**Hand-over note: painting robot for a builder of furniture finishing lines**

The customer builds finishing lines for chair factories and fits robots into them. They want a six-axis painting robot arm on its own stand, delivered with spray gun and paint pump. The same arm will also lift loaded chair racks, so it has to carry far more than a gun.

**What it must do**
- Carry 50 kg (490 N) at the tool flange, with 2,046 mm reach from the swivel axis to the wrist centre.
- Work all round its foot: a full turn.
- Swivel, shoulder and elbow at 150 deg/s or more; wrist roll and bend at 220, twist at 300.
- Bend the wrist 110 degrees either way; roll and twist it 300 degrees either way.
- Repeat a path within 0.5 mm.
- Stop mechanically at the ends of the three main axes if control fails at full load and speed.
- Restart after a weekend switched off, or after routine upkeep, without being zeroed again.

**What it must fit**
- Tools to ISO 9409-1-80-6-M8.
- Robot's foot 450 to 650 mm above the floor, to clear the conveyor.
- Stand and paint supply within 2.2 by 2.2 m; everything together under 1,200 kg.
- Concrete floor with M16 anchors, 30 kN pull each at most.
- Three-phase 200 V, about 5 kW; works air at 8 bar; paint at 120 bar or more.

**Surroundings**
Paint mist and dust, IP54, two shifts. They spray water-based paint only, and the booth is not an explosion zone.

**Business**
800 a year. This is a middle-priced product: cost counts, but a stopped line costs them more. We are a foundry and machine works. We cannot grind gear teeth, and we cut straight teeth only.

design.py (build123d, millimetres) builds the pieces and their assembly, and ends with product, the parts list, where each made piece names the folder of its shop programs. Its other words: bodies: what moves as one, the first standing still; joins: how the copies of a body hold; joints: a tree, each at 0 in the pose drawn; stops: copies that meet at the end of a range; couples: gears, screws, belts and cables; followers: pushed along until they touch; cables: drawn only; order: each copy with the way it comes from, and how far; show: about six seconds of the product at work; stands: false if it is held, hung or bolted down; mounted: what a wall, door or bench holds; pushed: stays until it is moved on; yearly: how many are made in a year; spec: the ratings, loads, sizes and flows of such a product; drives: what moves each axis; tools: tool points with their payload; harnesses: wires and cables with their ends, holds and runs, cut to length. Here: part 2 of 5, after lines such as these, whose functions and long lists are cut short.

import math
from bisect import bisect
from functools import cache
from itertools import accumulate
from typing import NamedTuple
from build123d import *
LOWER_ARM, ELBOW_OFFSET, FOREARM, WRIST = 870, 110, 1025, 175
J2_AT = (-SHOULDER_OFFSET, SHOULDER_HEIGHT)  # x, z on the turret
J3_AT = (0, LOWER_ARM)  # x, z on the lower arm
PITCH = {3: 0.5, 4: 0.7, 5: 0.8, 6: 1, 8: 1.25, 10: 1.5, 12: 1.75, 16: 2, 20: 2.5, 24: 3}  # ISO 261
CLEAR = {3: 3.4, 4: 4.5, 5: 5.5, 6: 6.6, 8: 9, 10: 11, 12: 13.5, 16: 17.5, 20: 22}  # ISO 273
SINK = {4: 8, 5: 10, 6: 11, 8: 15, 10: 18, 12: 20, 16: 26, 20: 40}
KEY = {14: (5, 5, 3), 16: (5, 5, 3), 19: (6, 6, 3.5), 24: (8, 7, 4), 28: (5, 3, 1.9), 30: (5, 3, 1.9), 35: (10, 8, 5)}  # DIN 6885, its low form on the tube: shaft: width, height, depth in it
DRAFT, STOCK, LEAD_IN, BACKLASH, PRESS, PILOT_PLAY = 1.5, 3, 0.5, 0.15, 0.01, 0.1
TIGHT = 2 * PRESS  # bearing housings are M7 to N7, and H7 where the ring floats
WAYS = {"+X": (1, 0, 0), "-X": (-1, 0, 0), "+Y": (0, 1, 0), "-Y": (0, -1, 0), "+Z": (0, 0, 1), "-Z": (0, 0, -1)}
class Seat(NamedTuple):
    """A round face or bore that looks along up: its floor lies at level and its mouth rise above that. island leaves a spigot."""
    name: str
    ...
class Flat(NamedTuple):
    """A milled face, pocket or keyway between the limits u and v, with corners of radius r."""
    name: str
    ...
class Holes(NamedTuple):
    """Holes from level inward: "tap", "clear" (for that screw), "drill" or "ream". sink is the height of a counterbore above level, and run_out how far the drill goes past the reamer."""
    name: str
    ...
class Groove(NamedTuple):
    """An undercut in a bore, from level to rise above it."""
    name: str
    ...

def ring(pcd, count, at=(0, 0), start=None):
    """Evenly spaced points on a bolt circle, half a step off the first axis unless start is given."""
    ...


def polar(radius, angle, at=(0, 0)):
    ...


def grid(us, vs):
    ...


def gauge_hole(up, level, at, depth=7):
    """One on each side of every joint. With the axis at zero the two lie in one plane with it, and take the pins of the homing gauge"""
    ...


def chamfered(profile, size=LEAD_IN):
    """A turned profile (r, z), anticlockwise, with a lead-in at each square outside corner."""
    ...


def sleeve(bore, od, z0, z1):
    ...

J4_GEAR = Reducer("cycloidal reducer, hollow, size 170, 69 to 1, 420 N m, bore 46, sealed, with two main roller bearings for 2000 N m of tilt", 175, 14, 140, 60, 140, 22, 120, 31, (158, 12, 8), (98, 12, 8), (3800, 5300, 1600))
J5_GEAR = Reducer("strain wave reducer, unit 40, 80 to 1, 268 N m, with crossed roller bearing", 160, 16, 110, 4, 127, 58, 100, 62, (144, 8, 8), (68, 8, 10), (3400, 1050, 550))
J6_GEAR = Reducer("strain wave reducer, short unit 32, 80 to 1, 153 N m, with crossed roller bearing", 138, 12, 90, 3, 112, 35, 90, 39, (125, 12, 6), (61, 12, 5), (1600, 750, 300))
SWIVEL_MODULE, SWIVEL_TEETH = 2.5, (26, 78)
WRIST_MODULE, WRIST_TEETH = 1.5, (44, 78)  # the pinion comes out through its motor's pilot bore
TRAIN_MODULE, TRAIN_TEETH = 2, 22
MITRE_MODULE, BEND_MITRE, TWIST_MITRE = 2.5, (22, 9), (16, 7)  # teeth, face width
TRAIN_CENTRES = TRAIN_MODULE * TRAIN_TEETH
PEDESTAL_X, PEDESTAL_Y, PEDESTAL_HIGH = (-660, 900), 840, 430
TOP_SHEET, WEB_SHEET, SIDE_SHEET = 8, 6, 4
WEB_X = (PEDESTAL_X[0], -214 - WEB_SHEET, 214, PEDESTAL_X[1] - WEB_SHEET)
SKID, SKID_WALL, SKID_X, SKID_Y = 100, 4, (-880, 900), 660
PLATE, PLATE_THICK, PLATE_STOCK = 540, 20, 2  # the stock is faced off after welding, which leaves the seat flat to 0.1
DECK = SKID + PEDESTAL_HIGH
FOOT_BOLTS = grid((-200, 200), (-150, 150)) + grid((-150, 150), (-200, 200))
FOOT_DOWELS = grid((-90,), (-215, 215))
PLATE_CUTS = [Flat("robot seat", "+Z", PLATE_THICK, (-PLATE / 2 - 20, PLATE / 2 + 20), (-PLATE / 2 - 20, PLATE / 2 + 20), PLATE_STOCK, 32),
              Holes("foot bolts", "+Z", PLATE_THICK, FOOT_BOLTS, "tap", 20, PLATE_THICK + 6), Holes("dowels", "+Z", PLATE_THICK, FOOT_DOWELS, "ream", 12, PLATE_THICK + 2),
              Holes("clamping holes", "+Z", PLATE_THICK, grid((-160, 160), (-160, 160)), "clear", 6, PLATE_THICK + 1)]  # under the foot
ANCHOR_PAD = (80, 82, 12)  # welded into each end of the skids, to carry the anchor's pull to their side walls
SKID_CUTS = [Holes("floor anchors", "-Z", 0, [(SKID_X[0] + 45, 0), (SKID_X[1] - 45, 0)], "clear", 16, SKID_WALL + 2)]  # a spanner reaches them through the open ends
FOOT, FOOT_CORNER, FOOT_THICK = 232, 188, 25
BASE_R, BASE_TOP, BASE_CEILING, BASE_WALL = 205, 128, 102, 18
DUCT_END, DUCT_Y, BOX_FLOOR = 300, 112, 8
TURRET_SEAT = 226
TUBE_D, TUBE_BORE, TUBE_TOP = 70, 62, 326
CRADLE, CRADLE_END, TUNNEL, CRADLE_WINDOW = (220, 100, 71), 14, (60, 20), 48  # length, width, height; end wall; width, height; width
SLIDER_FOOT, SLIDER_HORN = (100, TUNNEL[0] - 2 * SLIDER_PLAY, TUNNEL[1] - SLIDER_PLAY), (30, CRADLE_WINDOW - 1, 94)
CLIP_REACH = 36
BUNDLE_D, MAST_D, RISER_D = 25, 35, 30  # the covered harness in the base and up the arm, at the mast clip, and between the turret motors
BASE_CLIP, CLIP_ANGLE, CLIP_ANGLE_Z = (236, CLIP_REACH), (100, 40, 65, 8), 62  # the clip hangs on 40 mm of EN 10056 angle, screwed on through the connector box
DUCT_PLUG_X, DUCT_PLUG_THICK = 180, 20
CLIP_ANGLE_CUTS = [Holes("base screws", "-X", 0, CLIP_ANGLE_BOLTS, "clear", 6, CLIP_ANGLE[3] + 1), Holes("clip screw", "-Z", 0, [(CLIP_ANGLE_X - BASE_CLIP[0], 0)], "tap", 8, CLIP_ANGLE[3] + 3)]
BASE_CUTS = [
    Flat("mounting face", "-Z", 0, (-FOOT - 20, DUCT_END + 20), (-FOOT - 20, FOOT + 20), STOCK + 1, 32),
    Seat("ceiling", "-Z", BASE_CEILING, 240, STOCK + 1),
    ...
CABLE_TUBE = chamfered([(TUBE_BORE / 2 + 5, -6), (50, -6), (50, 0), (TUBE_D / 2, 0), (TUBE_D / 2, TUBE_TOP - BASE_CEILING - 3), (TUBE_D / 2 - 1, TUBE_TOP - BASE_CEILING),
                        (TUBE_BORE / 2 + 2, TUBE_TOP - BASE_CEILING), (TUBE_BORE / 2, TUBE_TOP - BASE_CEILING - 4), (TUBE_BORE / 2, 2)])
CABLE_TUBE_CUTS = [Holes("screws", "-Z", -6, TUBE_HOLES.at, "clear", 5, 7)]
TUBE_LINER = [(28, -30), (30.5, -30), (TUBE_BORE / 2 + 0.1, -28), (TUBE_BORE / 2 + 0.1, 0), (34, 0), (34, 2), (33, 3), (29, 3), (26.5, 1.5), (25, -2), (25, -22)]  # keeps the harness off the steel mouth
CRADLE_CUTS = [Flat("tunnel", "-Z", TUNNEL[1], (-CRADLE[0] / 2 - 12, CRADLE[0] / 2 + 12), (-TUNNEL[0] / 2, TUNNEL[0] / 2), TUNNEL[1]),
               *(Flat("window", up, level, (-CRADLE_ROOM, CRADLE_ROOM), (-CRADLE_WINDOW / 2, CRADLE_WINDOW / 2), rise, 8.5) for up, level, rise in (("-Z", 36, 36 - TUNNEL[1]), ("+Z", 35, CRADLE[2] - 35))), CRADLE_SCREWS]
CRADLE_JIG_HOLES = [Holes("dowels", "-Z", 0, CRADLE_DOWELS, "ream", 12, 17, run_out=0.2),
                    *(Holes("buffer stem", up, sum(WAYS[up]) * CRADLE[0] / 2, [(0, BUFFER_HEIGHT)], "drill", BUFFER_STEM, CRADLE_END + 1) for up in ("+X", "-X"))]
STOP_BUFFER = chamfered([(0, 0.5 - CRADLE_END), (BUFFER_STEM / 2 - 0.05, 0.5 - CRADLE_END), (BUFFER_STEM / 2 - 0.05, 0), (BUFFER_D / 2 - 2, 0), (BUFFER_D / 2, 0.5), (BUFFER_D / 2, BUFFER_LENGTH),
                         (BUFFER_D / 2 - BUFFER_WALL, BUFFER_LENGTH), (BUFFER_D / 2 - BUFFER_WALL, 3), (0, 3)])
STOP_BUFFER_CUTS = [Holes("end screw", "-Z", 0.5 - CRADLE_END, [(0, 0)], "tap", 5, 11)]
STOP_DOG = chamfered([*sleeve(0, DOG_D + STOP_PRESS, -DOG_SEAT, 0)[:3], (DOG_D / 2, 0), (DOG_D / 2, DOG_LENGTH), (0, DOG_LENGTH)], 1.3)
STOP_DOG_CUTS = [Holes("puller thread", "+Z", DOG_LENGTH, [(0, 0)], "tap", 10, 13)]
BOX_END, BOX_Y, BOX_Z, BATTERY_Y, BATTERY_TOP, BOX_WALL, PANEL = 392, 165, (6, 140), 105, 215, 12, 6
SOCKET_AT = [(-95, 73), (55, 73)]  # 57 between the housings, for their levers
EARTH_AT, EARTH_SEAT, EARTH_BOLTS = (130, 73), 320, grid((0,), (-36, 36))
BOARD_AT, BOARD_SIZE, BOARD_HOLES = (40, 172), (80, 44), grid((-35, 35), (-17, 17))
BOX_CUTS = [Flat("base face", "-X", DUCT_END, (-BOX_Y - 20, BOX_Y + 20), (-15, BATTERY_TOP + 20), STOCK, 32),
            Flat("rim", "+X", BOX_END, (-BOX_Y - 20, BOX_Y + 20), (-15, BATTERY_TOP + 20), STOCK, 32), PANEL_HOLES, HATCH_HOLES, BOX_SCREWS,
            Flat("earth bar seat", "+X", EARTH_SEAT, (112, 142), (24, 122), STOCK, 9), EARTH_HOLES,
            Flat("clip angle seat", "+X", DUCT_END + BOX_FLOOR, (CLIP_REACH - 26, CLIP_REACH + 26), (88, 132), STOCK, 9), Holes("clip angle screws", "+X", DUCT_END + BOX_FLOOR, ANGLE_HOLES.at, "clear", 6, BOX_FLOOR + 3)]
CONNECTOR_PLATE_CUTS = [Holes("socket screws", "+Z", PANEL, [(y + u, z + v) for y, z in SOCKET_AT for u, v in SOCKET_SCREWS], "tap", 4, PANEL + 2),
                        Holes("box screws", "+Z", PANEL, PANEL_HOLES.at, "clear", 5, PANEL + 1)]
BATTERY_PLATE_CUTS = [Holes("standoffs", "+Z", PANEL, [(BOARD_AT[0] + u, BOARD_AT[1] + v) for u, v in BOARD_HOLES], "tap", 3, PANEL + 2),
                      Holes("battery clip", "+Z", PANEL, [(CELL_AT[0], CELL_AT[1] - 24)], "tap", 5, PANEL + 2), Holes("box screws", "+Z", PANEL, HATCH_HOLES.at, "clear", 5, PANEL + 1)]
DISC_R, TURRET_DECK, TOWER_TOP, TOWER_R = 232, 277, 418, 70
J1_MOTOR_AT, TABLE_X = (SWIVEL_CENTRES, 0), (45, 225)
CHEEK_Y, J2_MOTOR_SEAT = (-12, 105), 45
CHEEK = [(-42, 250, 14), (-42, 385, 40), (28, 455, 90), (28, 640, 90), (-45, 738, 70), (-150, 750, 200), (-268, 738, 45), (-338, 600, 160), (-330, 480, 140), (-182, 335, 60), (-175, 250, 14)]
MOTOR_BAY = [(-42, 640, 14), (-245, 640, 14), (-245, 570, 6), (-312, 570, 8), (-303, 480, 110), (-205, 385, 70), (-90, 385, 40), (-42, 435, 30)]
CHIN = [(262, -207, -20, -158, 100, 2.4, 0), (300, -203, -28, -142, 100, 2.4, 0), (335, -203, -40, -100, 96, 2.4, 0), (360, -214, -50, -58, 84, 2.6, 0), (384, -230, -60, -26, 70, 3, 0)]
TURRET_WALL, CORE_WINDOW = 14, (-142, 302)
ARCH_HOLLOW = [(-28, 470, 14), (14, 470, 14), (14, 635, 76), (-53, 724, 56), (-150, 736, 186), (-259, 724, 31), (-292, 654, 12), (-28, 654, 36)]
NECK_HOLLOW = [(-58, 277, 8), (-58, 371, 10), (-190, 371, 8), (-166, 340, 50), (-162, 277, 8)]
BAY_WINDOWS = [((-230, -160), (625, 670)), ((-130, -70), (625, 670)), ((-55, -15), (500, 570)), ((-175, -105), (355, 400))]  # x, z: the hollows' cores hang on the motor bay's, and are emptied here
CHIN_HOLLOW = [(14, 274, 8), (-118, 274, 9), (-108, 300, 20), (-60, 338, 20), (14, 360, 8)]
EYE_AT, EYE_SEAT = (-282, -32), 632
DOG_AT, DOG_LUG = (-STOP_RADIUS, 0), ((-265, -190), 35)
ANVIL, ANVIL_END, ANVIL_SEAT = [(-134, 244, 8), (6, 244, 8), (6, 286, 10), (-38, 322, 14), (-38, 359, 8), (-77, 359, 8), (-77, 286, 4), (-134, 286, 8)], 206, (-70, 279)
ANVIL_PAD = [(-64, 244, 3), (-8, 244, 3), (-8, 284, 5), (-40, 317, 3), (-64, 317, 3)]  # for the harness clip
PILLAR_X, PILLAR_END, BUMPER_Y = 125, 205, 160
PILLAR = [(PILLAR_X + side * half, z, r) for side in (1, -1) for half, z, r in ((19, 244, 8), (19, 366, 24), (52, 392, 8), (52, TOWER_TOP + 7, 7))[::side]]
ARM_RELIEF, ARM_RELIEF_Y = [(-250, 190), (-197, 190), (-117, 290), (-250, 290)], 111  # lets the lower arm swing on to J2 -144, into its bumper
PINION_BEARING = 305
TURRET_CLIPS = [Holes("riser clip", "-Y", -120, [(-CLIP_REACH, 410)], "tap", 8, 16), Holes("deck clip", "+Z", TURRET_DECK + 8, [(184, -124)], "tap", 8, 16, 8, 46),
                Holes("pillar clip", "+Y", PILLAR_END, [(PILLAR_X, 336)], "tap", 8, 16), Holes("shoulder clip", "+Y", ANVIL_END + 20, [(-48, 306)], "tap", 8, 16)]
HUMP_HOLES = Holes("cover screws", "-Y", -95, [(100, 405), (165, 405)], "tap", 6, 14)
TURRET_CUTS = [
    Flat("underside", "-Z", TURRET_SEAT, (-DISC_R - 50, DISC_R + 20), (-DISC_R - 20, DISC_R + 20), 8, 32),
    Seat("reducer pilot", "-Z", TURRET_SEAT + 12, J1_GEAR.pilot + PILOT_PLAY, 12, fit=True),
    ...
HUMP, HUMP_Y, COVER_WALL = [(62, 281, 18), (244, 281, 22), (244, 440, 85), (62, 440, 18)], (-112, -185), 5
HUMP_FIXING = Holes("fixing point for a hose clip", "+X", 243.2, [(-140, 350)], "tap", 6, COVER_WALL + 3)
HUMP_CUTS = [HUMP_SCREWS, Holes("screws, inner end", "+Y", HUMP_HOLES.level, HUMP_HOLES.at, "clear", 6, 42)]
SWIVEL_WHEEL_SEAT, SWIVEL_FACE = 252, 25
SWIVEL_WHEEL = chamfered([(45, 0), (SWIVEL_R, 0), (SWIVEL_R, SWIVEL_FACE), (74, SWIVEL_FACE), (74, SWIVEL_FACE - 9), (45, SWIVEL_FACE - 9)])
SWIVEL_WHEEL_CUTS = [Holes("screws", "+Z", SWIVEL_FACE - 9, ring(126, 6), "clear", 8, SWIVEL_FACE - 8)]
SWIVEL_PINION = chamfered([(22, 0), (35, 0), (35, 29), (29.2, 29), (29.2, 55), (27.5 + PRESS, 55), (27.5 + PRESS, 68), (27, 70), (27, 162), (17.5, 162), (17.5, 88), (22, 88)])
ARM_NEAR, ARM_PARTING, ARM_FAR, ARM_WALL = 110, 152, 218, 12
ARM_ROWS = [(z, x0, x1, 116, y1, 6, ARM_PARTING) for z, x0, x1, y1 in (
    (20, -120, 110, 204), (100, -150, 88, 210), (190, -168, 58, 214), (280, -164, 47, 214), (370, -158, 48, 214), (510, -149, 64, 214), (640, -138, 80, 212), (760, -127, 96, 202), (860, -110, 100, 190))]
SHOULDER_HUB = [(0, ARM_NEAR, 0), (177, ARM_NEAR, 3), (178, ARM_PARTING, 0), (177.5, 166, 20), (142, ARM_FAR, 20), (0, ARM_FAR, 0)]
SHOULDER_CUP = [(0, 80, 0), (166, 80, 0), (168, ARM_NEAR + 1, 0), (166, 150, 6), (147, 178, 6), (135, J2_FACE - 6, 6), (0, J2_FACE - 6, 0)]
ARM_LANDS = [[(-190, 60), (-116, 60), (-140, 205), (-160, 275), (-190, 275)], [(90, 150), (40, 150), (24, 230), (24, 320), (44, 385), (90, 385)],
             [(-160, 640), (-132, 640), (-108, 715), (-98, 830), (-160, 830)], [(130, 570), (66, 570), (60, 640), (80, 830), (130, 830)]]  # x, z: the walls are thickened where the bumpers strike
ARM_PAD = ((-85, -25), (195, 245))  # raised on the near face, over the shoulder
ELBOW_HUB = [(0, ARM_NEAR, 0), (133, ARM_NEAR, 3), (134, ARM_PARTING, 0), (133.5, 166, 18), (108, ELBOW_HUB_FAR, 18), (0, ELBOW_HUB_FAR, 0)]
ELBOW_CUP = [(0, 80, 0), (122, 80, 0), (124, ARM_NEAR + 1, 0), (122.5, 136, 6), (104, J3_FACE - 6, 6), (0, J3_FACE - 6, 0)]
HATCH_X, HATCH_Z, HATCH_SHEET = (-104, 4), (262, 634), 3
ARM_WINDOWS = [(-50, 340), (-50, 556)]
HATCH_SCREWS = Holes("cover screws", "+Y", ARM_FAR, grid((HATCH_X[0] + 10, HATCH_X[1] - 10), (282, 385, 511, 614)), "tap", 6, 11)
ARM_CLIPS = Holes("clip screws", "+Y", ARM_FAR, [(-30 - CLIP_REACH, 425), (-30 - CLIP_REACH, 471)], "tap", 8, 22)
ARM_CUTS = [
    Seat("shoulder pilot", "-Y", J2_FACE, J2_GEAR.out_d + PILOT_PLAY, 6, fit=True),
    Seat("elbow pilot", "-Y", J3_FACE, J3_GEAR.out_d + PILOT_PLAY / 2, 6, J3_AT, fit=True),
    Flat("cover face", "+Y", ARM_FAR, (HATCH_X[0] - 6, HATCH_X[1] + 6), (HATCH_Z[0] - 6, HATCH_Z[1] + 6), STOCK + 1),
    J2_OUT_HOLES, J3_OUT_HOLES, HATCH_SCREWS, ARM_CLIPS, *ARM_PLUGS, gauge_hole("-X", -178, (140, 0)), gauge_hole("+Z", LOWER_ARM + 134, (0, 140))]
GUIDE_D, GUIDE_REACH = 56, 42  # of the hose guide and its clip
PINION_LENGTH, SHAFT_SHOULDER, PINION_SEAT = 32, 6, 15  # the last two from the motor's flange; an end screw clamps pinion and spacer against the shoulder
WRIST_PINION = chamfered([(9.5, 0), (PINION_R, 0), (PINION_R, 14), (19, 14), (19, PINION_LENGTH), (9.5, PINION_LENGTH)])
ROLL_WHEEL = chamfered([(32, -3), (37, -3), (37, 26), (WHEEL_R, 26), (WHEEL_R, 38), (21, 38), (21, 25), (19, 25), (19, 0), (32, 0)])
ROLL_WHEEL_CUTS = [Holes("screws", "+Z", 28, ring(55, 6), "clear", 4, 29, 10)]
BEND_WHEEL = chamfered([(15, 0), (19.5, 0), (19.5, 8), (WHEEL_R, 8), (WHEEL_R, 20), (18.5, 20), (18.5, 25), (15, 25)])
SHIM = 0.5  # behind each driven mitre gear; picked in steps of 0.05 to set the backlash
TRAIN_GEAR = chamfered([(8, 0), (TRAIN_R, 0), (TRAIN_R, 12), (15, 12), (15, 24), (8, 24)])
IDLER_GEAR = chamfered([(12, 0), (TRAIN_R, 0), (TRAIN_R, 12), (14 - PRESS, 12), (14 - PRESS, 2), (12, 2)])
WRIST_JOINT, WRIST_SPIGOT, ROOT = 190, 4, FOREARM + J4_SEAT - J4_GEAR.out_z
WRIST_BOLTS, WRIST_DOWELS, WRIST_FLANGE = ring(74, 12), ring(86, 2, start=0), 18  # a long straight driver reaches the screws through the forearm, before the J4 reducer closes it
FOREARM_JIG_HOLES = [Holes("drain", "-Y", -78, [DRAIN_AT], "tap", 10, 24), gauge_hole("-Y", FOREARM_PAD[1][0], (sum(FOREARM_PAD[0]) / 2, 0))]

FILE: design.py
FOREARM_CUTS = [
    Seat("root face", "+X", ROOT, 190, 5), Seat("reducer pilot", "+X", ROOT - 20, J4_GEAR.pilot + PILOT_PLAY / 2, 20, fit=True),
    Holes("reducer screws", "+X", ROOT, ring(*J4_GEAR.bolts[:2]), "tap", 8, 18),
    Seat("spigot end", "-X", WRIST_JOINT - WRIST_SPIGOT, 112, 4), Seat("wrist face", "-X", WRIST_JOINT, 112, WRIST_SPIGOT, island=61.96), Seat("bore", "-X", WRIST_JOINT + 23, 54, 27),
    Groove("seat of the wrist screws", "-X", WRIST_JOINT + WRIST_FLANGE + 6, 86, 6, 54),
    Holes("wrist screws", "-X", WRIST_JOINT, WRIST_BOLTS, "clear", 6, WRIST_FLANGE + 1), Holes("dowels", "-X", WRIST_JOINT, WRIST_DOWELS, "ream", 8, 11), *FOREARM_JIG_HOLES]
HEAD_R, J5_SEAT = 48, 52
TRUNNION_ROOT, TRUNNION_BEARING, TRUNNION_END, TRUNNION_SEAL, GEAR_FLOOR = -49.5, -61, -71, -53.5, -70  # y of the trunnion's shoulder, bearing and end, and of the cheek's seal and floor
SEAL_TRACK_WIDTH = TRUNNION_ROOT - TRUNNION_BEARING
WRIST_NECK = [(0, 0, 0), (40, 0, 0), (40, 72, 150), (50, WRIST_JOINT - 24, 10), (52, WRIST_JOINT - 16, 10), (52, WRIST_JOINT + 1.5, 0), (0, WRIST_JOINT + 8, 0)]
WRIST_HEAD = [(0, TRUNNION_END - 6, 0), (33, TRUNNION_END - 2, 0), (35, -48.5, 0), (HEAD_R, -47.8, 6), (HEAD_R, 20, 10), (80, 30, 5), (80, J5_SEAT + 1.5, 0), (56, J5_SEAT + 4.5, 0), (0, J5_SEAT + 4.5, 0)]
WRIST_BORE = [(0, 20), (29.6, 20), (29.6, 36), (31 - PRESS, 36), (31 - PRESS, 48), (31.01, 49), (31.01, WRIST_JOINT - LEAD_IN), (31 + LEAD_IN, WRIST_JOINT), (60, WRIST_JOINT), (60, WRIST_JOINT + 5), (0, WRIST_JOINT + 5)]
WRIST_JIG_HOLES = [Holes("forearm screws", "+X", WRIST_JOINT, WRIST_BOLTS, "tap", 6, 18), Holes("dowels", "+X", WRIST_JOINT, WRIST_DOWELS, "ream", 8, 11, run_out=0.2),
                   Holes("grease outlet", "-Z", -HEAD_R, [(-2, -10)], "tap", 10, 19), gauge_hole("-Z", -80, (0, 42))]
J5_CASE_HOLES = Holes("reducer screws", "+Y", J5_SEAT, ring(*J5_GEAR.bolts[:2]), "tap", 8, 16)
WRIST_CUTS = [
    *WRIST_JIG_HOLES,
    Seat("reducer face", "+Y", J5_SEAT, 172, 5), Seat("reducer pilot", "+Y", J5_SEAT - J5_GEAR.below, J5_GEAR.pilot, J5_GEAR.below, fit=True),
    Seat("bend bearing", "+Y", 36, 62 - TIGHT, 12, fit=True), Seat("mitre passage", "+Y", 14, 59.2, 22),
    J5_CASE_HOLES,
    Seat("trunnion end", "-Y", TRUNNION_END, 80, 4), Seat("trunnion", "-Y", TRUNNION_ROOT, 104, TRUNNION_ROOT - TRUNNION_END, island=60 + TIGHT),
    Seat("cross shaft bearings", "-Y", -36, 47 - TIGHT, -36 - TRUNNION_END, fit=True), Seat("mitre passage", "-Y", -20, 44.5, 16), Groove("circlip groove", "-Y", -60, 49.5, 1.85, 47)]
SLEEVE_FLOAT = 0.05  # a shim behind the sleeve is picked to leave this to the forearm's spigot, so that only the flange seats
SLEEVE_END = WRIST_JOINT - WRIST_SPIGOT - SLEEVE_FLOAT - SHIM
BEARING_SLEEVE = chamfered(sleeve(55, 61.9, 48, SLEEVE_END))
SEAL_SLEEVE = [(30.6, 0), (32.2, 0), (32.5, 0.3), (32.5, SEAL_TRACK_WIDTH - 2), (31.8, SEAL_TRACK_WIDTH), (30.3, SEAL_TRACK_WIDTH), (30, SEAL_TRACK_WIDTH - 0.3), (30, 1)]  # the lip's hard track, pressed on with sealant
LAY_AT, IDLER_AT = (-2 * TRAIN_CENTRES, 0), (-TRAIN_CENTRES, 0)
J6_SEAT, BARREL_R, TILT_CHEEK, TILT_CHEEK_R, CHEEK_COVER = -124, 75, (-52, -94), 50, 10
YOKE_SEAT, YOKE_THICK, YOKE_EDGE, CHEEK_EDGE = J5_SEAT + J5_GEAR.out_z - 3, 22, 6, 3
TILT_OUTLINE = [(J6_SEAT, -44, 14), (TILT_CHEEK_R, -TILT_CHEEK_R - 2, TILT_CHEEK_R - 1), (TILT_CHEEK_R, TILT_CHEEK_R + 2, TILT_CHEEK_R - 1), (J6_SEAT, 44, 14)]
YOKE_OUTLINE = [(J6_SEAT, -38, 12), (58, -66, 56), (58, 66, 56), (J6_SEAT, 38, 12)]
YOKE_BOLTS, YOKE_DOWELS = [(-103, -26), (-103, 0), (-103, 26)], [(-115, -13), (-115, 13)]
CHEEK_BOLTS, CHEEK_DOWELS = [polar(45, 40), polar(45, -40), *grid((-36,), (-40, 40)), *grid((-110,), (-35, 35))], grid((-74,), (-38, 38))
TILT_PLUGS = [Holes("cheek grease inlet", "-Z", -TILT_CHEEK_R, [(0, -82)], "tap", 10, 15), Holes("cheek grease outlet", "+Z", 46, [(-92, -82)], "tap", 10, 23),
              Holes("twist grease inlet", "-Z", -46, [(-103, 0)], "tap", 10, 28)]
TILT_JIG_HOLES = [Holes("way to the twist grease inlet", "-Z", -BARREL_R, TILT_PLUGS[2].at, "drill", 12, BARREL_R + TILT_PLUGS[2].level), *TILT_PLUGS, gauge_hole("+Z", BARREL_R, (J6_SEAT + 6, 0))]
TILT_CUTS = [
    Flat("front face", "-X", J6_SEAT, (-115, 135), (-95, 95), 6, 32), Seat("reducer pilot", "-X", J6_SEAT + J6_GEAR.below, J6_GEAR.pilot, J6_GEAR.below, fit=True),
    Seat("output mitre bearing", "-X", -112, 47 - TIGHT, 9, fit=True), Seat("mitre room", "-X", -92, 44.5, 20),
    Holes("reducer screws", "-X", J6_SEAT, ring(*J6_GEAR.bolts[:2]), "tap", 6, 12),
    Flat("cover face", "-Y", TILT_CHEEK[1], (-145, 70), (-70, 70), 5, 32),
    Flat("gear room", "-Y", GEAR_FLOOR, (LAY_AT[0] - 28, 28), (-28, 28), GEAR_FLOOR - TILT_CHEEK[1], 28), Seat("bearing entry", "-Y", GEAR_FLOOR, 80, GEAR_FLOOR - TILT_CHEEK[1]),
    Seat("trunnion bearing", "-Y", TRUNNION_BEARING + 0.5, 78 + TIGHT, TRUNNION_BEARING + 0.5 - GEAR_FLOOR, fit=True),  # this bearing floats: the J5 reducer locates the axis
    Seat("trunnion seal", "-Y", TRUNNION_SEAL, 75, 7, fit=True), Seat("trunnion passage", "-Y", -48, 69, -48 - TRUNNION_SEAL), Seat("idler screw room", "-Y", GEAR_FLOOR + 4, 13, 4, IDLER_AT),
    Seat("lay shaft bearings", "-Y", -36, 47 - TIGHT, -36 - GEAR_FLOOR, LAY_AT, fit=True), Seat("mitre room", "-Y", -4, 44.5, 32, LAY_AT), Groove("circlip groove", "-Y", -60, 49.5, 1.85, 47, LAY_AT),
    Holes("cover screws", "-Y", TILT_CHEEK[1], CHEEK_BOLTS, "tap", 4, 10), Holes("cover dowels", "-Y", TILT_CHEEK[1], CHEEK_DOWELS, "ream", 4, 7),
    Flat("yoke pad", "+Y", YOKE_SEAT, (-140, -70), (-60, 60), 5, 32),
    Holes("yoke screws", "+Y", YOKE_SEAT, YOKE_BOLTS, "tap", 10, 22), Holes("yoke dowels", "+Y", YOKE_SEAT, YOKE_DOWELS, "ream", 8, 17), *TILT_JIG_HOLES]
YOKE_CUTS = [Seat("reducer pilot", "-Z", 3, J5_GEAR.out_d, 3, fit=True), Holes("dowels", "-Z", 0, YOKE_DOWELS, "ream", 8, YOKE_THICK + 1),
             Holes("reducer screws", "+Z", 12, ring(*J5_GEAR.out_bolts[:2]), "clear", 10, 13, YOKE_THICK - 12), Holes("pad screws", "+Z", 12, YOKE_BOLTS, "clear", 10, 13, YOKE_THICK - 12),
             Holes("grease inlet", "+Z", YOKE_THICK, [(0, 0)], "tap", 10, YOKE_THICK + 1), gauge_hole("+Y", 57, (0, 11), 8)]
CHEEK_COVER_CUTS = [Seat("idler post seat", "-Z", 2, 12.04, 2, IDLER_AT, fit=True), Holes("dowels", "-Z", 0, CHEEK_DOWELS, "ream", 4, CHEEK_COVER + 1),
                    Holes("idler screw", "-Z", 2, [IDLER_AT], "tap", 5, 10), Holes("screws", "+Z", 4, CHEEK_BOLTS, "clear", 4, 5, CHEEK_COVER - 4)]
NOSE_RING = chamfered([(69.1, 0.5), (BARREL_R, 0.5), (BARREL_R, 16), (62, 35), (56.2, 35), (56.2, J6_GEAR.flange), (69.1, J6_GEAR.flange)])
NOSE_RING_CUTS = [Holes("screws", "+Z", 20, ring(*J6_GEAR.bolts[:2]), "clear", 6, 9, 15)]
FLANGE_THICK = WRIST + J6_SEAT - J6_GEAR.out_z
TOOL_BOLTS, TOOL_DOWEL = ring(80, 6, start=0), [(0, 40)]  # ISO 9409-1-80-6-M8
TOOL_FLANGE = chamfered([(0, 2 - FLANGE_THICK), (12, 2 - FLANGE_THICK), (12, -FLANGE_THICK - 3), (14.98, -FLANGE_THICK - 3), (14.98, -FLANGE_THICK), (50, -FLANGE_THICK), (50, 0), (25, 0), (25, -6), (0, -6)])
TOOL_FLANGE_CUTS = [Holes("reducer screws", "+Z", -5.5, ring(*J6_GEAR.out_bolts[:2]), "clear", 5, 8, 5.5, 9), Holes("tool screws", "+Z", 0, TOOL_BOLTS, "tap", 8, FLANGE_THICK + 3),
                    Holes("tool dowel", "+Z", 0, TOOL_DOWEL, "ream", 8, FLANGE_THICK + 1), Holes("grease outlet", "+Z", -6, [(8, 0)], "tap", 6, 6), gauge_hole("-Y", -50, (0, -FLANGE_THICK / 2))]

# ---------------------------------------------------------------- gun, hoses and pump
GUN_ADAPTER = chamfered([(0, -5), (24.97, -5), (24.97, 0), (50, 0), (50, 10), (0, 10)])
GUN_ADAPTER_CUTS = [Holes("screws", "+Z", 10, TOOL_BOLTS, "clear", 8, 11), Holes("dowel", "+Z", 10, TOOL_DOWEL, "ream", 8, 11)]
BRACKET_THICK = 10
GUN_BRACKET = [(-48, 10, 0), (2, 10, 0), (5, 80, 60), (16, 160, 8), (84, 166, 8), (84, 208, 8), (-16, 214, 10), (-20, 152, 3), (-110, 128, 3), (-108, 119, 3), (-23, 132, 3), (-30, 80, 60)]
GUN_BOLTS, GUN_AXIS = [(42, 186), (70, 186)], 186
HOSE_D, TIE_X = 44, 215
GUIDE_RISE = GUIDE_D / 2 + 3.5
HOSE_GUIDE = [(26.5, -16), (GUIDE_D / 2 - 0.5, -16), (GUIDE_D / 2, -15), (GUIDE_D / 2, 9), (32, 9), (32, 15), (31, 16), (28, 16), (25.2, 12), (HOSE_D / 2 + 2, 6), (HOSE_D / 2 + 2, -6), (24.8, -12)]
PUMP_AT = (965, -975)
PUMP_PLATE_X, PUMP_PLATE_Z, PUMP_PLATE_THICK = (845, 1020), (165, 865), 12
PUMP_BOLTS = grid((PUMP_AT[0] - 30, PUMP_AT[0] + 30), (580, 780))
REGULATOR_BOLTS = [(885, 600), (885, 680)]
PUMP_PLATE_CUTS = [Holes("earth screws", "+Z", PUMP_PLATE_THICK, grid((1000,), (200, 260)), "tap", 6, PUMP_PLATE_THICK + 2)]  # their seats are left bare
PUMP_EARTH = (0, 62)  # the pump's earth screw, under its frame
PORTS = {  # hose fittings: piece, way out, level, place and diameter
    "pump air": ("Pump control head", "-Z", 815, (-112, 0), 16), "suction": ("Pump fluid section", "-Z", 130, (0, 0), 26), "paint": ("Pump fluid section", "-X", -48, (0, 406), 16),
    "air in": ("Air regulator", "+X", 40, (25, 45), 12), "atomising air": ("Air regulator", "+X", 40, (55, 0), 12), "trigger air": ("Air regulator", "+X", 40, (85, -45), 12),
    "to valve": ("Air regulator", "+Y", 118, (-5, 50), 12), "at valve": ("Air regulator", "+Y", 118, (-5, -50), 12), "coil": ("Air regulator", "+X", 34, (20, -50), 8)}


# ================================================================ modelling helpers
STANDING = (Align.CENTER, Align.CENTER, Align.MIN)
UPRIGHT = Plane(origin=(0, 0, 0), x_dir=(0, 0, 1), z_dir=(0, 1, 0))


def point(up, level, at=(0, 0)):
    """The point at level on the axis of up, with at on the two other axes."""
    p = list(at)
    p.insert("XYZ".index(up[1]), level)
    return tuple(p)


def spot(up, level, at=(0, 0), turn=0):
    """A place at that point, with its z along up."""
    return Plane(point(up, level, at), x_dir=point(up, 0, (1, 0)), z_dir=WAYS[up]).location * Rot(0, 0, turn)


def outline(corners):
    """A sketch through corners (u, v) or (u, v, radius)."""
    if sum(a[0] * b[1] - a[1] * b[0] for a, b in zip(corners, corners[1:] + corners[:1])) < 0:
        corners = corners[::-1]
    bends = []
    for a, b, c in zip(corners[-1:] + corners, corners, corners[1:] + corners[:1]):
        here, r = Vector(b[:2]), b[2] if len(b) > 2 else 0
        p, q = (Vector(a[:2]) - here).normalized(), (Vector(c[:2]) - here).normalized()
        half = math.radians(p.get_angle(q)) / 2
        bends.append([here + p * (r / math.tan(half)), here + (p + q).normalized() * (r / math.sin(half) - r), here + q * (r / math.tan(half))] if r else [here])
    with BuildSketch() as sketch:
        with BuildLine():
            for bend, following in zip(bends, bends[1:] + bends[:1]):
                if len(bend) > 1:
                    ThreePointArc(*bend)
                if (following[0] - bend[-1]).length > 1e-6:
                    Line(bend[-1], following[0])
        make_face()
    face = sketch.face()
    return face if face.normal_at().Z > 0 else -face


def oblong(u, v, r=0):
    return [(u[0], v[0], r), (u[1], v[0], r), (u[1], v[1], r), (u[0], v[1], r)]


def seen_from(up, corners):
    """Corners on the two other axes, as they lie in spot(up, ...)."""
    return [(c[0], c[1] if up in ("+X", "-Y", "+Z") else -c[1], *c[2:]) for c in corners]


def slab(up, level, corners, height, draft=DRAFT, edge=0):
    """An outline drawn from level along up, with draft, and its far edge rounded."""
    with BuildPart() as part:
        extrude(outline(seen_from(up, corners)), height, taper=draft)
        if edge:
            fillet(part.faces().sort_by(Axis.Z)[-1].edges(), edge)
    return spot(up, level) * part.part


def turned(profile, up="+Z", at=(0, 0)):
    """A profile (r, z) revolved about the axis up through at."""
    with BuildPart() as part:
        revolve(Plane.XZ * outline(list(profile)), Axis.Z)
    return spot(up, 0, at) * part.part


def boss(up, level, at, d, height, edge=0):
    """A drafted round boss, d across at level."""
    return spot(up, level, at) * turned([(0, 0), (d / 2, 0), (d / 2 - height * math.tan(math.radians(DRAFT)), height, edge), (0, height)])


def blend(builder, radius):
    """Fillets the edges that the last feature made."""
    fillet(builder.edges(Select.NEW), radius)


def drilled(holes):
    """Diameter and depth of the drill that makes or opens these holes."""
    if holes.kind == "tap":
        return round(holes.size - PITCH[holes.size] + 0.01, 1), holes.depth + 2 * PITCH[holes.size]
    if holes.kind == "ream":
        return round(holes.size - 0.2, 1), holes.depth + holes.run_out
    return CLEAR[holes.size] if holes.kind == "clear" else holes.size, holes.depth


def machine(features):
    """Cuts faces, bores, grooves and holes from the part that is being built."""
    cutters = []
    for f in features:
        if isinstance(f, Flat):
            cutters.append(slab(f.up, f.level, oblong(f.u, f.v, f.r), f.rise, 0))
            continue
        if isinstance(f, Holes):
            d, deep = drilled(f)
            profile = [(0, -deep - d / 2 / math.tan(math.radians(70))), (d / 2, -deep)]
            profile += [(d / 2, -f.depth), (f.size / 2, -f.depth), (f.size / 2, 0)] if f.kind in ("tap", "ream") else [(d / 2, 0)]
            profile += [((f.sink_d or SINK[f.size]) / 2, z) for z in (0, f.sink) if f.sink] + [(0, f.sink)]
        elif isinstance(f, Seat) and f.fit:
            profile = [(0, 0), (f.d / 2, 0), (f.d / 2, f.rise - LEAD_IN), (f.d / 2 + LEAD_IN, f.rise), (0, f.rise)]
        elif isinstance(f, Seat) and f.island:
            profile = [(f.island / 2, 0), (f.d / 2, 0), (f.d / 2, f.rise), (f.island / 2 - LEAD_IN, f.rise), (f.island / 2, f.rise - LEAD_IN)]
        else:
            profile = sleeve(0, f.d, 0, f.rise)
        cutter = turned(profile)
        cutters += [spot(f.up, f.level, at) * cutter for at in (f.at if isinstance(f, Holes) else [f.at])]
    if cutters:
        add(cutters, mode=Mode.SUBTRACT)


def pockets(points, d, z0, z1):
    """Plain round holes along z in the part that is being built."""
    with Locations(*[(*p, z0) for p in points]):
        Cylinder(d / 2, z1 - z0, align=STANDING, mode=Mode.SUBTRACT)


def keyway_top(shaft):
    _, height, depth = KEY[shaft]
    return shaft / 2 - depth + height + 0.3


def keyway(shaft, z0, z1):
    """A hub's keyway, toward +x."""
    with Locations((0, 0, z0)):
        Box(keyway_top(shaft), KEY[shaft][0], z1 - z0, align=(Align.MIN, Align.CENTER, Align.MIN), mode=Mode.SUBTRACT)


def gap_flank(module, teeth, radius):
    """The point at that radius on the involute flank of a tooth gap that is centred on +x; 20 degrees."""
    involute = lambda angle: math.tan(angle) - angle
    base = module * teeth / 2 * math.cos(math.radians(20))
    return polar(radius, math.degrees(math.pi / (2 * teeth) + BACKLASH / (module * teeth) - involute(math.radians(20)) + involute(math.acos(min(base / radius, 1)))))


def gap_face(root, flank, beyond):
    """A tooth gap from its root corner, three points of its flank and a depth outside the tips."""
    with BuildSketch() as gap:
        with BuildLine():
            for s in (1, -1):
                side = [(x, s * y) for x, y in flank]
                ThreePointArc(*side)
                Line(side[2], (beyond, side[2][1]))
                if math.dist(root, flank[0]) > 1e-6:
                    Line((root[0], s * root[1]), side[0])
            Line((root[0], -root[1]), root)
            Line((beyond, -flank[2][1]), (beyond, flank[2][1]))
        make_face()
    return gap.face()


def spur_teeth(module, teeth, z0, z1):
    """Cuts spur teeth, one of them centred on +x."""
    r = module * teeth / 2
    root, tip = r - 1.25 * module, r + module + 0.1
    start = max(root, r * math.cos(math.radians(20)))
    gap = gap_face(gap_flank(module, teeth, root), [gap_flank(module, teeth, x) for x in (start, 0.55 * start + 0.45 * tip, tip)], tip + 1)
    cutter = Solid.extrude(Pos(0, 0, z0) * gap, (0, 0, z1 - z0))
    with PolarLocations(0, teeth, start_angle=180 / teeth):
        add(cutter, mode=Mode.SUBTRACT)


def mitre_gap(teeth):
    """A mitre gear's tooth gap on its back cone: that cone's tangent plane, the root corner, and three points of the flank."""
    r, virtual = MITRE_MODULE * teeth / 2, teeth * math.sqrt(2)
    back = r * math.sqrt(2)
    root, tip = back - 1.25 * MITRE_MODULE, back + MITRE_MODULE + 0.3
    start = max(root + 0.5, back * math.cos(math.radians(20)) + 0.1)
    flank = [gap_flank(MITRE_MODULE, virtual, x) for x in (start, back, tip)]
    return Plane((0, 0, -2 * r), x_dir=(1, 0, 1), z_dir=(-1, 0, 1)), (root, flank[0][1]), flank


def mitre_teeth(teeth, face):
    """Cuts straight bevel teeth toward the apex at the origin, a gap centred on +x."""
    plane, root, flank = mitre_gap(teeth)
    toe = 1 - (face + 0.3) / (MITRE_MODULE * teeth / math.sqrt(2))
    ends = [Plane(plane.origin * k, plane.x_dir, plane.z_dir) * gap_face((root[0] * k, root[1] * k), [(x * k, y * k) for x, y in flank], (flank[2][0] + 1) * k).outer_wire() for k in (1.01, toe)]
    cutter = Solid.make_loft(ends, ruled=True)
    with PolarLocations(0, teeth):
        add(cutter, mode=Mode.SUBTRACT)


def elbow_corners(y0, y1, z0, z1, near, far, taper, wall=0):
    return [(y0 + wall, z0 + taper + wall, near - wall), (y1 - wall, z0 + wall, far - wall), (y1 - wall, z1 - wall, far - wall), (y0 + wall, z1 - taper - wall, near - wall)]


def elbow_loft(sections, wall=0):
    return Solid.make_loft([spot("+X", x) * outline(elbow_corners(*rest, wall)).outer_wire() for x, *rest in sections])


def section(x, y0, y1, z0, z1, n, mid, slope, side):
    """The outline across X at x: y0 to y1 wide at height mid, z0 to z1 high. n: 2 an ellipse, 3 full, 6 nearly square; (above, below) if they differ. Both halves lean in from mid by slope, the draft."""
    y, half, edges = (y0 + y1) / 2, (y1 - y0) / 2, []
    for high, power in zip((z1 - mid, z0 - mid), n if isinstance(n, tuple) else (n, n)):
        if abs(high) < 1e-6:
            edges.append(Edge.make_line((x, y1, mid), (x, y0, mid)))
            continue
        lean = min(slope * abs(high), 0.6 * half)
        turns = [k * math.pi / 400 for k in range(401)]
        rise = [abs(math.sin(t)) ** (2 / power) if 0 < k < 400 else 0 for k, t in enumerate(turns)]
        fine = [Vector(x, y + (half - lean * r) * math.copysign(abs(math.cos(t)) ** (2 / power), math.cos(t)), mid + high * r) for t, r in zip(turns, rise)]
        run = [0, *accumulate((b - a).length for a, b in zip(fine, fine[1:]))]
        spots = [(bisect(run, s := run[-1] * k / 12) - 1, s) for k in range(1, 12)]
        points = [fine[0], *(fine[i] + (fine[i + 1] - fine[i]) * ((s - run[i]) / (run[i + 1] - run[i])) for i, s in spots), fine[-1]]
        ways = [Vector(0, -lean, way * high).normalized() * (run[-1] / 12) for way in (1, -1)]
        edges.append(Edge.make_spline(points, ways, parameters=list(range(13)), scale=False))
    return Wire([edges[side < 0], Edge.make_line((x, y0, mid), (x, y1, mid))] if side else edges)


def rounded(s, depth, how):
    """Rows that close the end s over depth: a "dome", a barrel about "y" or "z" (which narrows at its tip, for draft), or "flat" with an edge of that radius."""
    x, y0, y1, z0, z1, n, mid = s
    y, out = (y0 + y1) / 2, []
    for f in (0.12, 0.2, 0.3, 0.4, 0.5, 0.6, 0.7, 0.8, 0.87, 0.93, 0.97, 0.99, 1):
        fy, fz = {"dome": (f, f), "y": (1, f), "z": (f, 1 - (1 - f) ** 4 * 1.3), "flat": (1, 1)}[how]
        edge = abs(depth) * (1 - f) * (how == "flat")
        out.append((x + depth * (1 - math.sqrt(1 - f * f)), y + (y0 - y) * fy + edge, y + (y1 - y) * fy - edge, mid + (z0 - mid) * fz + edge, mid + (z1 - mid) * fz - edge, n, mid))
    return out


def even(rows):
    """Rows at even steps, on curves that pass through the given ones and never overshoot them: a loft through uneven sections bulges."""
    flat = [(*r[:5], *(r[5] if isinstance(r[5], tuple) else (r[5], r[5])), r[6]) for r in rows]
    steps = [math.hypot(b[0] - a[0], max(abs(v - u) for u, v in zip(a[1:5], b[1:5]))) for a, b in zip(flat, flat[1:])]
    rates = [[(v - u) / h for u, v in zip(a, b)] for a, b, h in zip(flat, flat[1:], steps)]
    slopes = [rates[0], *([2 * p * q / (p + q) if p * q > 0 else 0 for p, q in zip(a, b)] for a, b in zip(rates, rates[1:])), rates[-1]]
    out, count = [], min(max(round(sum(steps) / 15), 20), 40)
    for i in range(count):
        s, k = i * sum(steps) / (count - 1), 0
        while k < len(steps) - 1 and s > steps[k]:
            s, k = s - steps[k], k + 1
        t, h = s / steps[k], steps[k]
        r = [(1 + 2 * t) * (1 - t) ** 2 * a + t * (1 - t) ** 2 * h * p + t * t * (3 - 2 * t) * b + t * t * (t - 1) * h * q for a, b, p, q in zip(flat[k], flat[k + 1], slopes[k], slopes[k + 1])]
        out.append((*r[:5], (r[5], r[6]), r[7]))
    return out


def laid(rows, wall, start, end, past):
    rows = [(*r[:5], r[5] if len(r) > 5 else 2.5, r[6] if len(r) > 6 else (r[3] + r[4]) / 2) for r in rows]
    if wall:
        slope = lambda k, i: (rows[min(k + 1, len(rows) - 1)][i] - rows[max(k - 1, 0)][i]) / (rows[min(k + 1, len(rows) - 1)][0] - rows[max(k - 1, 0)][0])
        rows = [(r[0], *(r[i] + wall * math.hypot(1, slope(k, i)) * (1 if i % 2 else -1) for i in range(1, 5)), *r[5:]) for k, r in enumerate(rows)]
    for way, how in ((1, start), (-1, end)):
        first, rest = (rows[0], rows[1:]) if way > 0 else (rows[-1], rows[-2::-1])
        first = (first[0] + way * (wall if how else -past * bool(wall)), *first[1:])
        rows = ((rounded(first, way * max(how[0] - wall, 1), how[1]) if how else [first]) + rest)[::way]
    return even(rows)


def body(rows, wall=0.0, start=None, end=None, side=0, past=1.0, draft=1.5, at=Plane.XY):
    """A smooth solid along X through rows (x, y0, y1, z0, z1, n, mid); n and mid may be left off; mid = z0 (a flat bottom) is for solid bodies with square or dome ends only.
    start, end: (depth, "dome", "y", "z" or "flat") closes that end inside the first or last x, round or with an edge radius, and the next row lies further in than depth; None cuts it square and leaves it open.
    With wall: the room inside, which runs past an open end. side: 1 or -1 gives only what lies above or below mid; a room then reaches 1 past it, so that a half shell is the one less the other. at: where X, Y and Z lie."""
    rows = [(*r[:6], r[6] - side * bool(wall)) for r in laid(rows, wall, start, end, past)]
    near = [(rows[max(k - 1, 0)], rows[min(k + 1, len(rows) - 1)]) for k in range(len(rows))]
    steep = [min(math.hypot(1, max(abs(b[1] - a[1]), abs(b[2] - a[2])) / (b[0] - a[0])), 4) for a, b in near]
    return Solid.make_loft([at * section(*r, math.tan(math.radians(draft)) * s, side) for r, s in zip(rows, steep)])


# ================================================================ pedestal
def plate_of(sketch, thickness, cuts=()):
    with BuildPart() as plate:
        extrude(sketch, thickness, dir=(0, 0, 1))
        machine(cuts)
    return plate.part


def pierced(corners, *patterns):
    """A flat outline with round holes: each pattern is (points, diameter)."""
    with BuildSketch() as flat:
        add(outline(corners))
        for points, d in patterns:
            with Locations(*points):
                Circle(d / 2, mode=Mode.SUBTRACT)
    return flat.sketch


def make_pedestal_top():
    return plate_of(pierced(oblong(PEDESTAL_X, (-PEDESTAL_Y, PEDESTAL_Y)), (FOOT_BOLTS + FOOT_DOWELS, 24)), TOP_SHEET)


def make_pedestal_side():
    return plate_of(pierced(oblong(PEDESTAL_X, (SKID, DECK - TOP_SHEET))), SIDE_SHEET)


def make_pedestal_web():
    return plate_of(pierced(oblong((SIDE_SHEET - PEDESTAL_Y, PEDESTAL_Y - SIDE_SHEET), (SKID, DECK - TOP_SHEET))), WEB_SHEET)


def make_pedestal_stiffener():  # over each skid, between the middle webs
    return plate_of(pierced(oblong((WEB_X[1] + WEB_SHEET, WEB_X[2]), (SKID, DECK - TOP_SHEET))), WEB_SHEET)


def make_anchor_pad():
    return plate_of(pierced(oblong(*[(-s / 2, s / 2) for s in ANCHOR_PAD[:2]], 4), ([(0, 0)], CLEAR[16])), ANCHOR_PAD[2])


def make_skid():
    with BuildPart() as skid:
        with BuildSketch(Plane.YZ.offset(SKID_X[0])):
            with Locations((0, SKID / 2)):
                RectangleRounded(SKID, SKID, 2 * SKID_WALL)
                RectangleRounded(SKID - 2 * SKID_WALL, SKID - 2 * SKID_WALL, SKID_WALL, mode=Mode.SUBTRACT)
        extrude(amount=SKID_X[1] - SKID_X[0])
        machine(SKID_CUTS)
    return skid.part


def make_mounting_plate(cuts=PLATE_CUTS):
    return plate_of(pierced(oblong((-PLATE / 2, PLATE / 2), (-PLATE / 2, PLATE / 2), 4)), PLATE_THICK + PLATE_STOCK, cuts)


def make_pump_plate(cuts=PUMP_PLATE_CUTS):
    return plate_of(pierced(oblong(PUMP_PLATE_X, PUMP_PLATE_Z, 6), (PUMP_BOLTS + REGULATOR_BOLTS, CLEAR[12])), PUMP_PLATE_THICK, cuts)


# ================================================================ base
@cache
def base_skin():
    high = BASE_TOP + 2 * STOCK
    with BuildPart() as base:
        add(turned([(0, -STOCK), (BASE_R + 3, -STOCK), (BASE_R, BASE_TOP + STOCK, 14), (0, BASE_TOP + STOCK)]))
        add(slab("+Z", -STOCK, oblong((-219, -100), (-126, 126), 16), high - 6, edge=6))  # front block
        blend(base, 10)
        add(slab("+Z", -STOCK, oblong((100, DUCT_END + 6), (-DUCT_Y - 2, DUCT_Y + 2), 6), high))  # cable duct
        blend(base, 12)
        rib = slab("+Z", -STOCK, oblong((150, 246), (-15, 15), 10), high - 10, edge=5)
        with PolarLocations(0, 4, start_angle=45):
            add(rib)
        blend(base, 8)
        corners = [(FOOT, FOOT_CORNER), (FOOT_CORNER, FOOT), (-FOOT_CORNER, FOOT), (-FOOT, FOOT_CORNER)]
        add(slab("+Z", -STOCK, [(s * x, s * y, 20) for s in (1, -1) for x, y in corners], FOOT_THICK + STOCK + 2, edge=4))
        blend(base, 4)
    return base.part


def base_hollow():
    with BuildPart() as hollow:
        add(turned([(0, -5), (BASE_R - BASE_WALL + 4, -5), (BASE_R - BASE_WALL, BASE_CEILING + 4, 12), (128, BASE_CEILING + 4, 5), (116, BASE_CEILING - STOCK, 5),
                    (TUBE_D / 2 - STOCK, BASE_CEILING - STOCK), (TUBE_D / 2 - STOCK, BASE_TOP + 10), (0, BASE_TOP + 10)]))
        add(slab("+Z", -5, oblong((135, DUCT_END + 40), (-DUCT_Y + 20, DUCT_Y - 20), 16), BASE_CEILING + 11, 2, 8))
        with BuildPart(mode=Mode.SUBTRACT):  # a rib on each side of the duct plug
            add([slab("+Z", -10, oblong((x - 3, x + 3), (-DUCT_Y, DUCT_Y)), BASE_TOP, -1) for x in (DUCT_PLUG_X - 4, DUCT_PLUG_X + DUCT_PLUG_THICK + 4)])
            add(slab("+Z", -10, oblong((135, DUCT_END), (-DUCT_Y + 30, DUCT_Y - 30)), BASE_CEILING + 6, 2, 8), mode=Mode.SUBTRACT)
        add(slab("+Y", -DUCT_Y, oblong((PLATE / 2 - 8, DUCT_END + 50), (-12, 14), 5), 2 * DUCT_Y, 0), mode=Mode.SUBTRACT)  # sill that closes the duct on the plate
    return hollow.part


def finished(blank, cuts=(), *cores):
    with BuildPart() as piece:
        add(blank)
        for core in cores:
            add(core, mode=Mode.SUBTRACT)
        machine(cuts)
    return piece.part


def make_base():
    return finished(base_skin(), BASE_CUTS, base_hollow())

def make_cable_tube():
    return finished(turned(CABLE_TUBE), CABLE_TUBE_CUTS)


def make_tube_liner():
    return finished(turned(TUBE_LINER))


def make_clip_angle():
    long, wide, high, thick = CLIP_ANGLE
    return finished(slab("+Y", -wide / 2, [(0, 0), (long, 0), (long, thick), (thick, thick), (thick, high), (0, high)], wide, 0), CLIP_ANGLE_CUTS)


def make_duct_plug():
    """Shuts the connector box off from the open cable tube; slit, to go round the harness, and 5 mm larger all round than the duct, which squeezes it"""
    half, top, middle = DUCT_Y - 15, BASE_CEILING + 11, CLIP_ANGLE_Z - 16
    with BuildSketch() as flat:
        add(pierced([(-half, -5), (half, -5), (half - 4, top, 13), (4 - half, top, 13)], ([(0, middle)], BUNDLE_D)))
        Rectangle(1, 2 * middle, mode=Mode.SUBTRACT)
    return plate_of(flat.sketch, DUCT_PLUG_THICK)


def block_outline(size):
    return outline(oblong(*[(-s / 2, s / 2) for s in size[:2]], 4))


def make_stop_cradle():
    return plate_of(block_outline(CRADLE), CRADLE[2], CRADLE_CUTS + CRADLE_JIG_HOLES)


def make_stop_slider():
    with BuildPart() as slider:
        for size in (SLIDER_FOOT, SLIDER_HORN):
            extrude(block_outline(size), size[2])
    return slider.part


def make_stop_buffer():
    return finished(turned(STOP_BUFFER), STOP_BUFFER_CUTS)


def make_stop_dog():
    return finished(turned(STOP_DOG), STOP_DOG_CUTS)


def box_corners(wall=0):
    half = [(BOX_Y - wall, BOX_Z[0] + wall, 10), (BOX_Y - wall, BOX_Z[1] - wall, 10), (BATTERY_Y - wall, BOX_Z[1] - wall, 5), (BATTERY_Y - wall, BATTERY_TOP - wall, 10)]
    return half + [(-y, z, r) for y, z, r in half[::-1]]


def box_casting():
    deep = BOX_END - DUCT_END
    with BuildPart() as box:
        add(slab("-X", BOX_END + 2, box_corners(), deep + 4, edge=6))
        add(slab("-X", BOX_END + 2, box_corners(BOX_WALL), deep + 1 - BOX_FLOOR, 2, 4), mode=Mode.SUBTRACT)
        add(slab("-X", DUCT_END + 12, oblong((-84, 84), (26, 100), 14), 16, 2), mode=Mode.SUBTRACT)
        add(slab("-X", BOX_END + 2, oblong((4 - BATTERY_Y, BATTERY_Y - 4), (BOX_Z[1] - 6, BOX_Z[1] + 6)), 12))  # bar behind the joint of the two plates
        add(slab("+X", DUCT_END + 4, oblong((120, BOX_Y - 8), (28, 118), 6), EARTH_SEAT - DUCT_END - 2))  # earth bar pad
        add(slab("+X", DUCT_END + 4, oblong((CLIP_REACH - 22, CLIP_REACH + 22), (104, 128), 6), BOX_FLOOR - 2))  # clip angle pad
    return box.part


def make_connector_box():
    return finished(box_casting(), BOX_CUTS)


def make_connector_plate(cuts=CONNECTOR_PLATE_CUTS):
    with BuildSketch() as flat:
        add(outline(oblong((-BOX_Y, BOX_Y), BOX_Z, 10)))
        with Locations(*SOCKET_AT):
            RectangleRounded(86, 36, 3, mode=Mode.SUBTRACT)
    return plate_of(flat.sketch, PANEL, cuts)


def make_battery_plate(cuts=BATTERY_PLATE_CUTS):
    return plate_of(outline(oblong((-BATTERY_Y, BATTERY_Y), (BOX_Z[1] + 0.5, BATTERY_TOP), 8)), PANEL, cuts)


def make_battery_board():
    return plate_of(pierced(oblong(*[(-s / 2, s / 2) for s in BOARD_SIZE]), (BOARD_HOLES, 3.2)), 1.6)


# ================================================================ turret
def two_way(corners, near, far, edge=0, parting=0, draft=DRAFT):
    """An outline on a parting plane across y, drawn to both sides."""
    return [slab("-Y", parting, corners, near, draft, edge), slab("+Y", parting, corners, far, draft, edge)]


@cache
def turret_skin():
    with BuildPart() as turret:
        add(turned([(0, TURRET_SEAT - 5), (DISC_R - 12, TURRET_SEAT - 5), (DISC_R, TURRET_SEAT - 2), (DISC_R, 252, 10), (208, TURRET_DECK - 4, 14), (126, TURRET_DECK + 1, 8), (120, 298, 12), (66, TUBE_TOP - 2, 20), (0, TUBE_TOP)]))
        add(turned([(0, 260), (TOWER_R, 260), (TOWER_R, 378, 14), (TOWER_R + 16, 396), (0, 396)], at=J1_MOTOR_AT))
        blend(turret, 6)
        add(two_way(oblong(TABLE_X, (390, TOWER_TOP + 5), 8), 97, 95, 4))  # motor table
        add(two_way(oblong((62, 246), (246, TURRET_DECK + 5), 12), 185, 92, 5))  # shelf under the cover
        add([slab("-Y", 0, CHEEK, -CHEEK_Y[0], edge=11), slab("+Y", 0, CHEEK, CHEEK_Y[1] + STOCK)])
        add(body(CHIN, at=UPRIGHT))
        add(slab("-Y", 0, oblong((-310, -250), (574, EYE_SEAT + 3), 9), 56, edge=5))  # lifting lug
        add(two_way(oblong(DOG_LUG[0], (TURRET_SEAT - 3, 284), 6), DOG_LUG[1], DOG_LUG[1], 5))
        add(slab("-Y", 0, oblong((-CLIP_REACH - 17, -CLIP_REACH + 15), (270, 426), 7), -TURRET_CLIPS[0].level, edge=3))  # clip rib
        x, y = TURRET_CLIPS[1].at[0]
        add(slab("-Y", 0, oblong((x - 19, x + 19), (255, TURRET_DECK + 14), 8), 16 - y, edge=3))
        add([slab("+Y", 0, ANVIL, ANVIL_END), slab("+Y", 0, PILLAR, PILLAR_END), slab("+Y", ANVIL_END - 1, ANVIL_PAD, TURRET_CLIPS[3].level - ANVIL_END + 1)])
        add(turned([(0, 30), (32, 30), (33, 65), (137, 65, 5), (139, 115), (0, 115)], "+Y", J2_AT), mode=Mode.SUBTRACT)
        add(slab("+Y", ARM_RELIEF_Y, ARM_RELIEF, 100, -DRAFT), mode=Mode.SUBTRACT)
    return turret.part


@cache
def turret_cores():
    """The gear room with the relief under the disc, the hollows of chin and arch, and the motor bay."""
    with BuildPart() as room:
        add(turned([(0, 150), (222, 190), (222, 246, 8), (192, 252, 8), (192, TURRET_SEAT - STOCK), (152, TURRET_SEAT - STOCK), (152, TURRET_SEAT + 9, 3),
                    (107, TURRET_SEAT + 9, 4), (106, 279, 2), (32, 279), (32, 380), (0, 385)]))
        add(turned([(0, 244), (52, 244, 6), (52, PINION_BEARING - 12, 4), (37, PINION_BEARING - 6, 2), (37, PINION_BEARING + 17, 1), (52, PINION_BEARING + 20, 4), (52, 462), (0, 470)], at=J1_MOTOR_AT))
        add([slab("+Z", TURRET_SEAT - STOCK, oblong(x, y, 8), 40) for x, y in (((-270, -208), (-DOG_LUG[1], DOG_LUG[1])), ((-210, -140), (98, 180)))], mode=Mode.SUBTRACT)
    inner = CHEEK_Y[0] + TURRET_WALL
    with BuildPart() as hollows:
        add([slab("+Y", inner, corners, CHEEK_Y[1] - TURRET_WALL - inner, 0, 5) for corners in (ARCH_HOLLOW, NECK_HOLLOW)])
        add([slab(up, -116, CHIN_HOLLOW, 52, 2, 5) for up in ("+X", "-X")])
        add([boss("-Y", CHEEK_Y[1], J2_AT, 336, CHEEK_Y[1] - J2_MOTOR_SEAT, 10), slab("+Y", J2_MOTOR_SEAT - 1, oblong((-45, 30), (450, 750)), 60, 0),
             slab("-Y", CHEEK_Y[1], oblong((ANVIL_SEAT[0] - 20, -40), (260, 390)), 30, 0, 6),
             turned([(0, 270), (121, 270), (120, 294, 10), (60, 322), (0, 322)])], mode=Mode.SUBTRACT)
        add([slab("+Y", inner + 1, oblong(x, z, 6), 35, 0, 5) for x, z in BAY_WINDOWS])
        add(boss("+Y", 60, CORE_WINDOW, 38, 80))
    return room.part, hollows.part, slab("+Y", -60, MOTOR_BAY, 60 + J2_MOTOR_SEAT - STOCK, 0, 4)


def make_turret():
    return finished(turret_skin(), TURRET_CUTS, *turret_cores())


def inset(corners, wall):
    """The corners (anticlockwise) of the outline that lies wall inside these."""
    out = []
    for a, b, c in zip(corners[-1:] + corners, corners, corners[1:] + corners[:1]):
        p, q = (Vector(b[:2]) - Vector(a[:2])).normalized(), (Vector(c[:2]) - Vector(b[:2])).normalized()
        shift = Vector(-p.Y - q.Y, p.X + q.X) * (wall / (1 + p.dot(q)))
        out.append((b[0] + shift.X, b[1] + shift.Y, b[2] - math.copysign(wall, p.cross(q).Z)))
    return out


def turret_cover_casting():
    deep = HUMP_Y[0] - HUMP_Y[1]
    with BuildPart() as cover:
        add(slab("-Y", HUMP_Y[0], HUMP, deep, 2, 13))
        add(slab("-Y", HUMP_Y[0], inset(HUMP, COVER_WALL), deep - COVER_WALL, 2, 8), mode=Mode.SUBTRACT)
        add(slab("-Y", HUMP_Y[0], oblong((40, 90), (320, 415), 14), deep - 15, 2, 10), mode=Mode.SUBTRACT)  # cable mouth
        add(slab("-Y", HUMP_Y[0], oblong((158, 230), (262, 298), 6), deep - 20, 2, 4), mode=Mode.SUBTRACT)  # notch for the clip
        for at in HUMP_HOLES.at:
            add(boss("+Y", HUMP_Y[1] + 2, at, 21, HUMP_HOLES.level - HUMP_Y[1] - 2))
    return cover.part


def make_turret_cover():
    return finished(turret_cover_casting(), HUMP_CUTS + [HUMP_FIXING])


def spur_gear(profile, module, teeth, span, cuts=(), key=None):
    with BuildPart() as gear:
        add(turned(profile))
        spur_teeth(module, teeth, *span)
        machine(cuts)
        if key:
            keyway(*key)
    return gear.part


SPUR_GEARS = {  # profile, module, teeth, toothed span, holes, keyway
    "Swivel wheel": (SWIVEL_WHEEL, SWIVEL_MODULE, SWIVEL_TEETH[1], (0, SWIVEL_FACE), SWIVEL_WHEEL_CUTS, None),
    "Swivel pinion": (SWIVEL_PINION, SWIVEL_MODULE, SWIVEL_TEETH[0], (0, 29), [], (35, 88, 162)),
    "Wrist pinion": (WRIST_PINION, WRIST_MODULE, WRIST_TEETH[0], (0, 14), [], (19, 0, PINION_LENGTH)),
    "Roll wheel": (ROLL_WHEEL, WRIST_MODULE, WRIST_TEETH[1], (26, 38), ROLL_WHEEL_CUTS, None),
    "Bend wheel": (BEND_WHEEL, WRIST_MODULE, WRIST_TEETH[1], (8, 20), [], (30, 0, 25)),
    "Train gear": (TRAIN_GEAR, TRAIN_MODULE, TRAIN_TEETH, (0, 12), [], (16, 0, 24)),
    "Idler gear": (IDLER_GEAR, TRAIN_MODULE, TRAIN_TEETH, (0, 12), [], None)}


def make_swivel_wheel():
    return spur_gear(*SPUR_GEARS["Swivel wheel"])


def make_swivel_pinion():
    return spur_gear(*SPUR_GEARS["Swivel pinion"])


# ================================================================ lower arm
@cache
def arm_skin():
    with BuildPart() as arm:
        add(body(ARM_ROWS, at=UPRIGHT))
        add([turned(SHOULDER_HUB, "+Y"), turned(ELBOW_HUB, "+Y", J3_AT)])
        blend(arm, 16)
        add(slab("-Y", 126, oblong(*ARM_PAD, 8), 124 - ARM_NEAR, edge=2))
        add(slab("+Y", 196, oblong((HATCH_X[0] - 2, HATCH_X[1] + 2), (HATCH_Z[0] - 2, HATCH_Z[1] + 2), 22), ARM_FAR + STOCK - 196))
        blend(arm, 3)
    return arm.part


def arm_prints():
    return [slab("+Y", 180, oblong((x - 33, x + 33), (z - 58, z + 58), 28), 90) for x, z in ARM_WINDOWS]


@cache
def arm_core():
    with BuildPart() as core:
        add(body(ARM_ROWS, ARM_WALL, at=UPRIGHT))
        add([boss("+Y", 100, (0, 0), 366, 130), boss("+Y", 100, J3_AT, 278, 130)], mode=Mode.SUBTRACT)
        add([slab("+Y", 100, land, 130, 0) for land in ARM_LANDS], mode=Mode.SUBTRACT)
        add(arm_prints())
    return core.part


def arm_cups():
    return [turned(SHOULDER_CUP, "+Y"), turned(ELBOW_CUP, "+Y", J3_AT)]


def make_lower_arm():
    return finished(arm_skin(), ARM_CUTS, arm_core(), *arm_cups())


def make_arm_cover():
    return plate_of(pierced(oblong(HATCH_X, HATCH_Z, 20), (HATCH_SCREWS.at, CLEAR[6]), (ARM_CLIPS.at, CLEAR[8])), HATCH_SHEET)
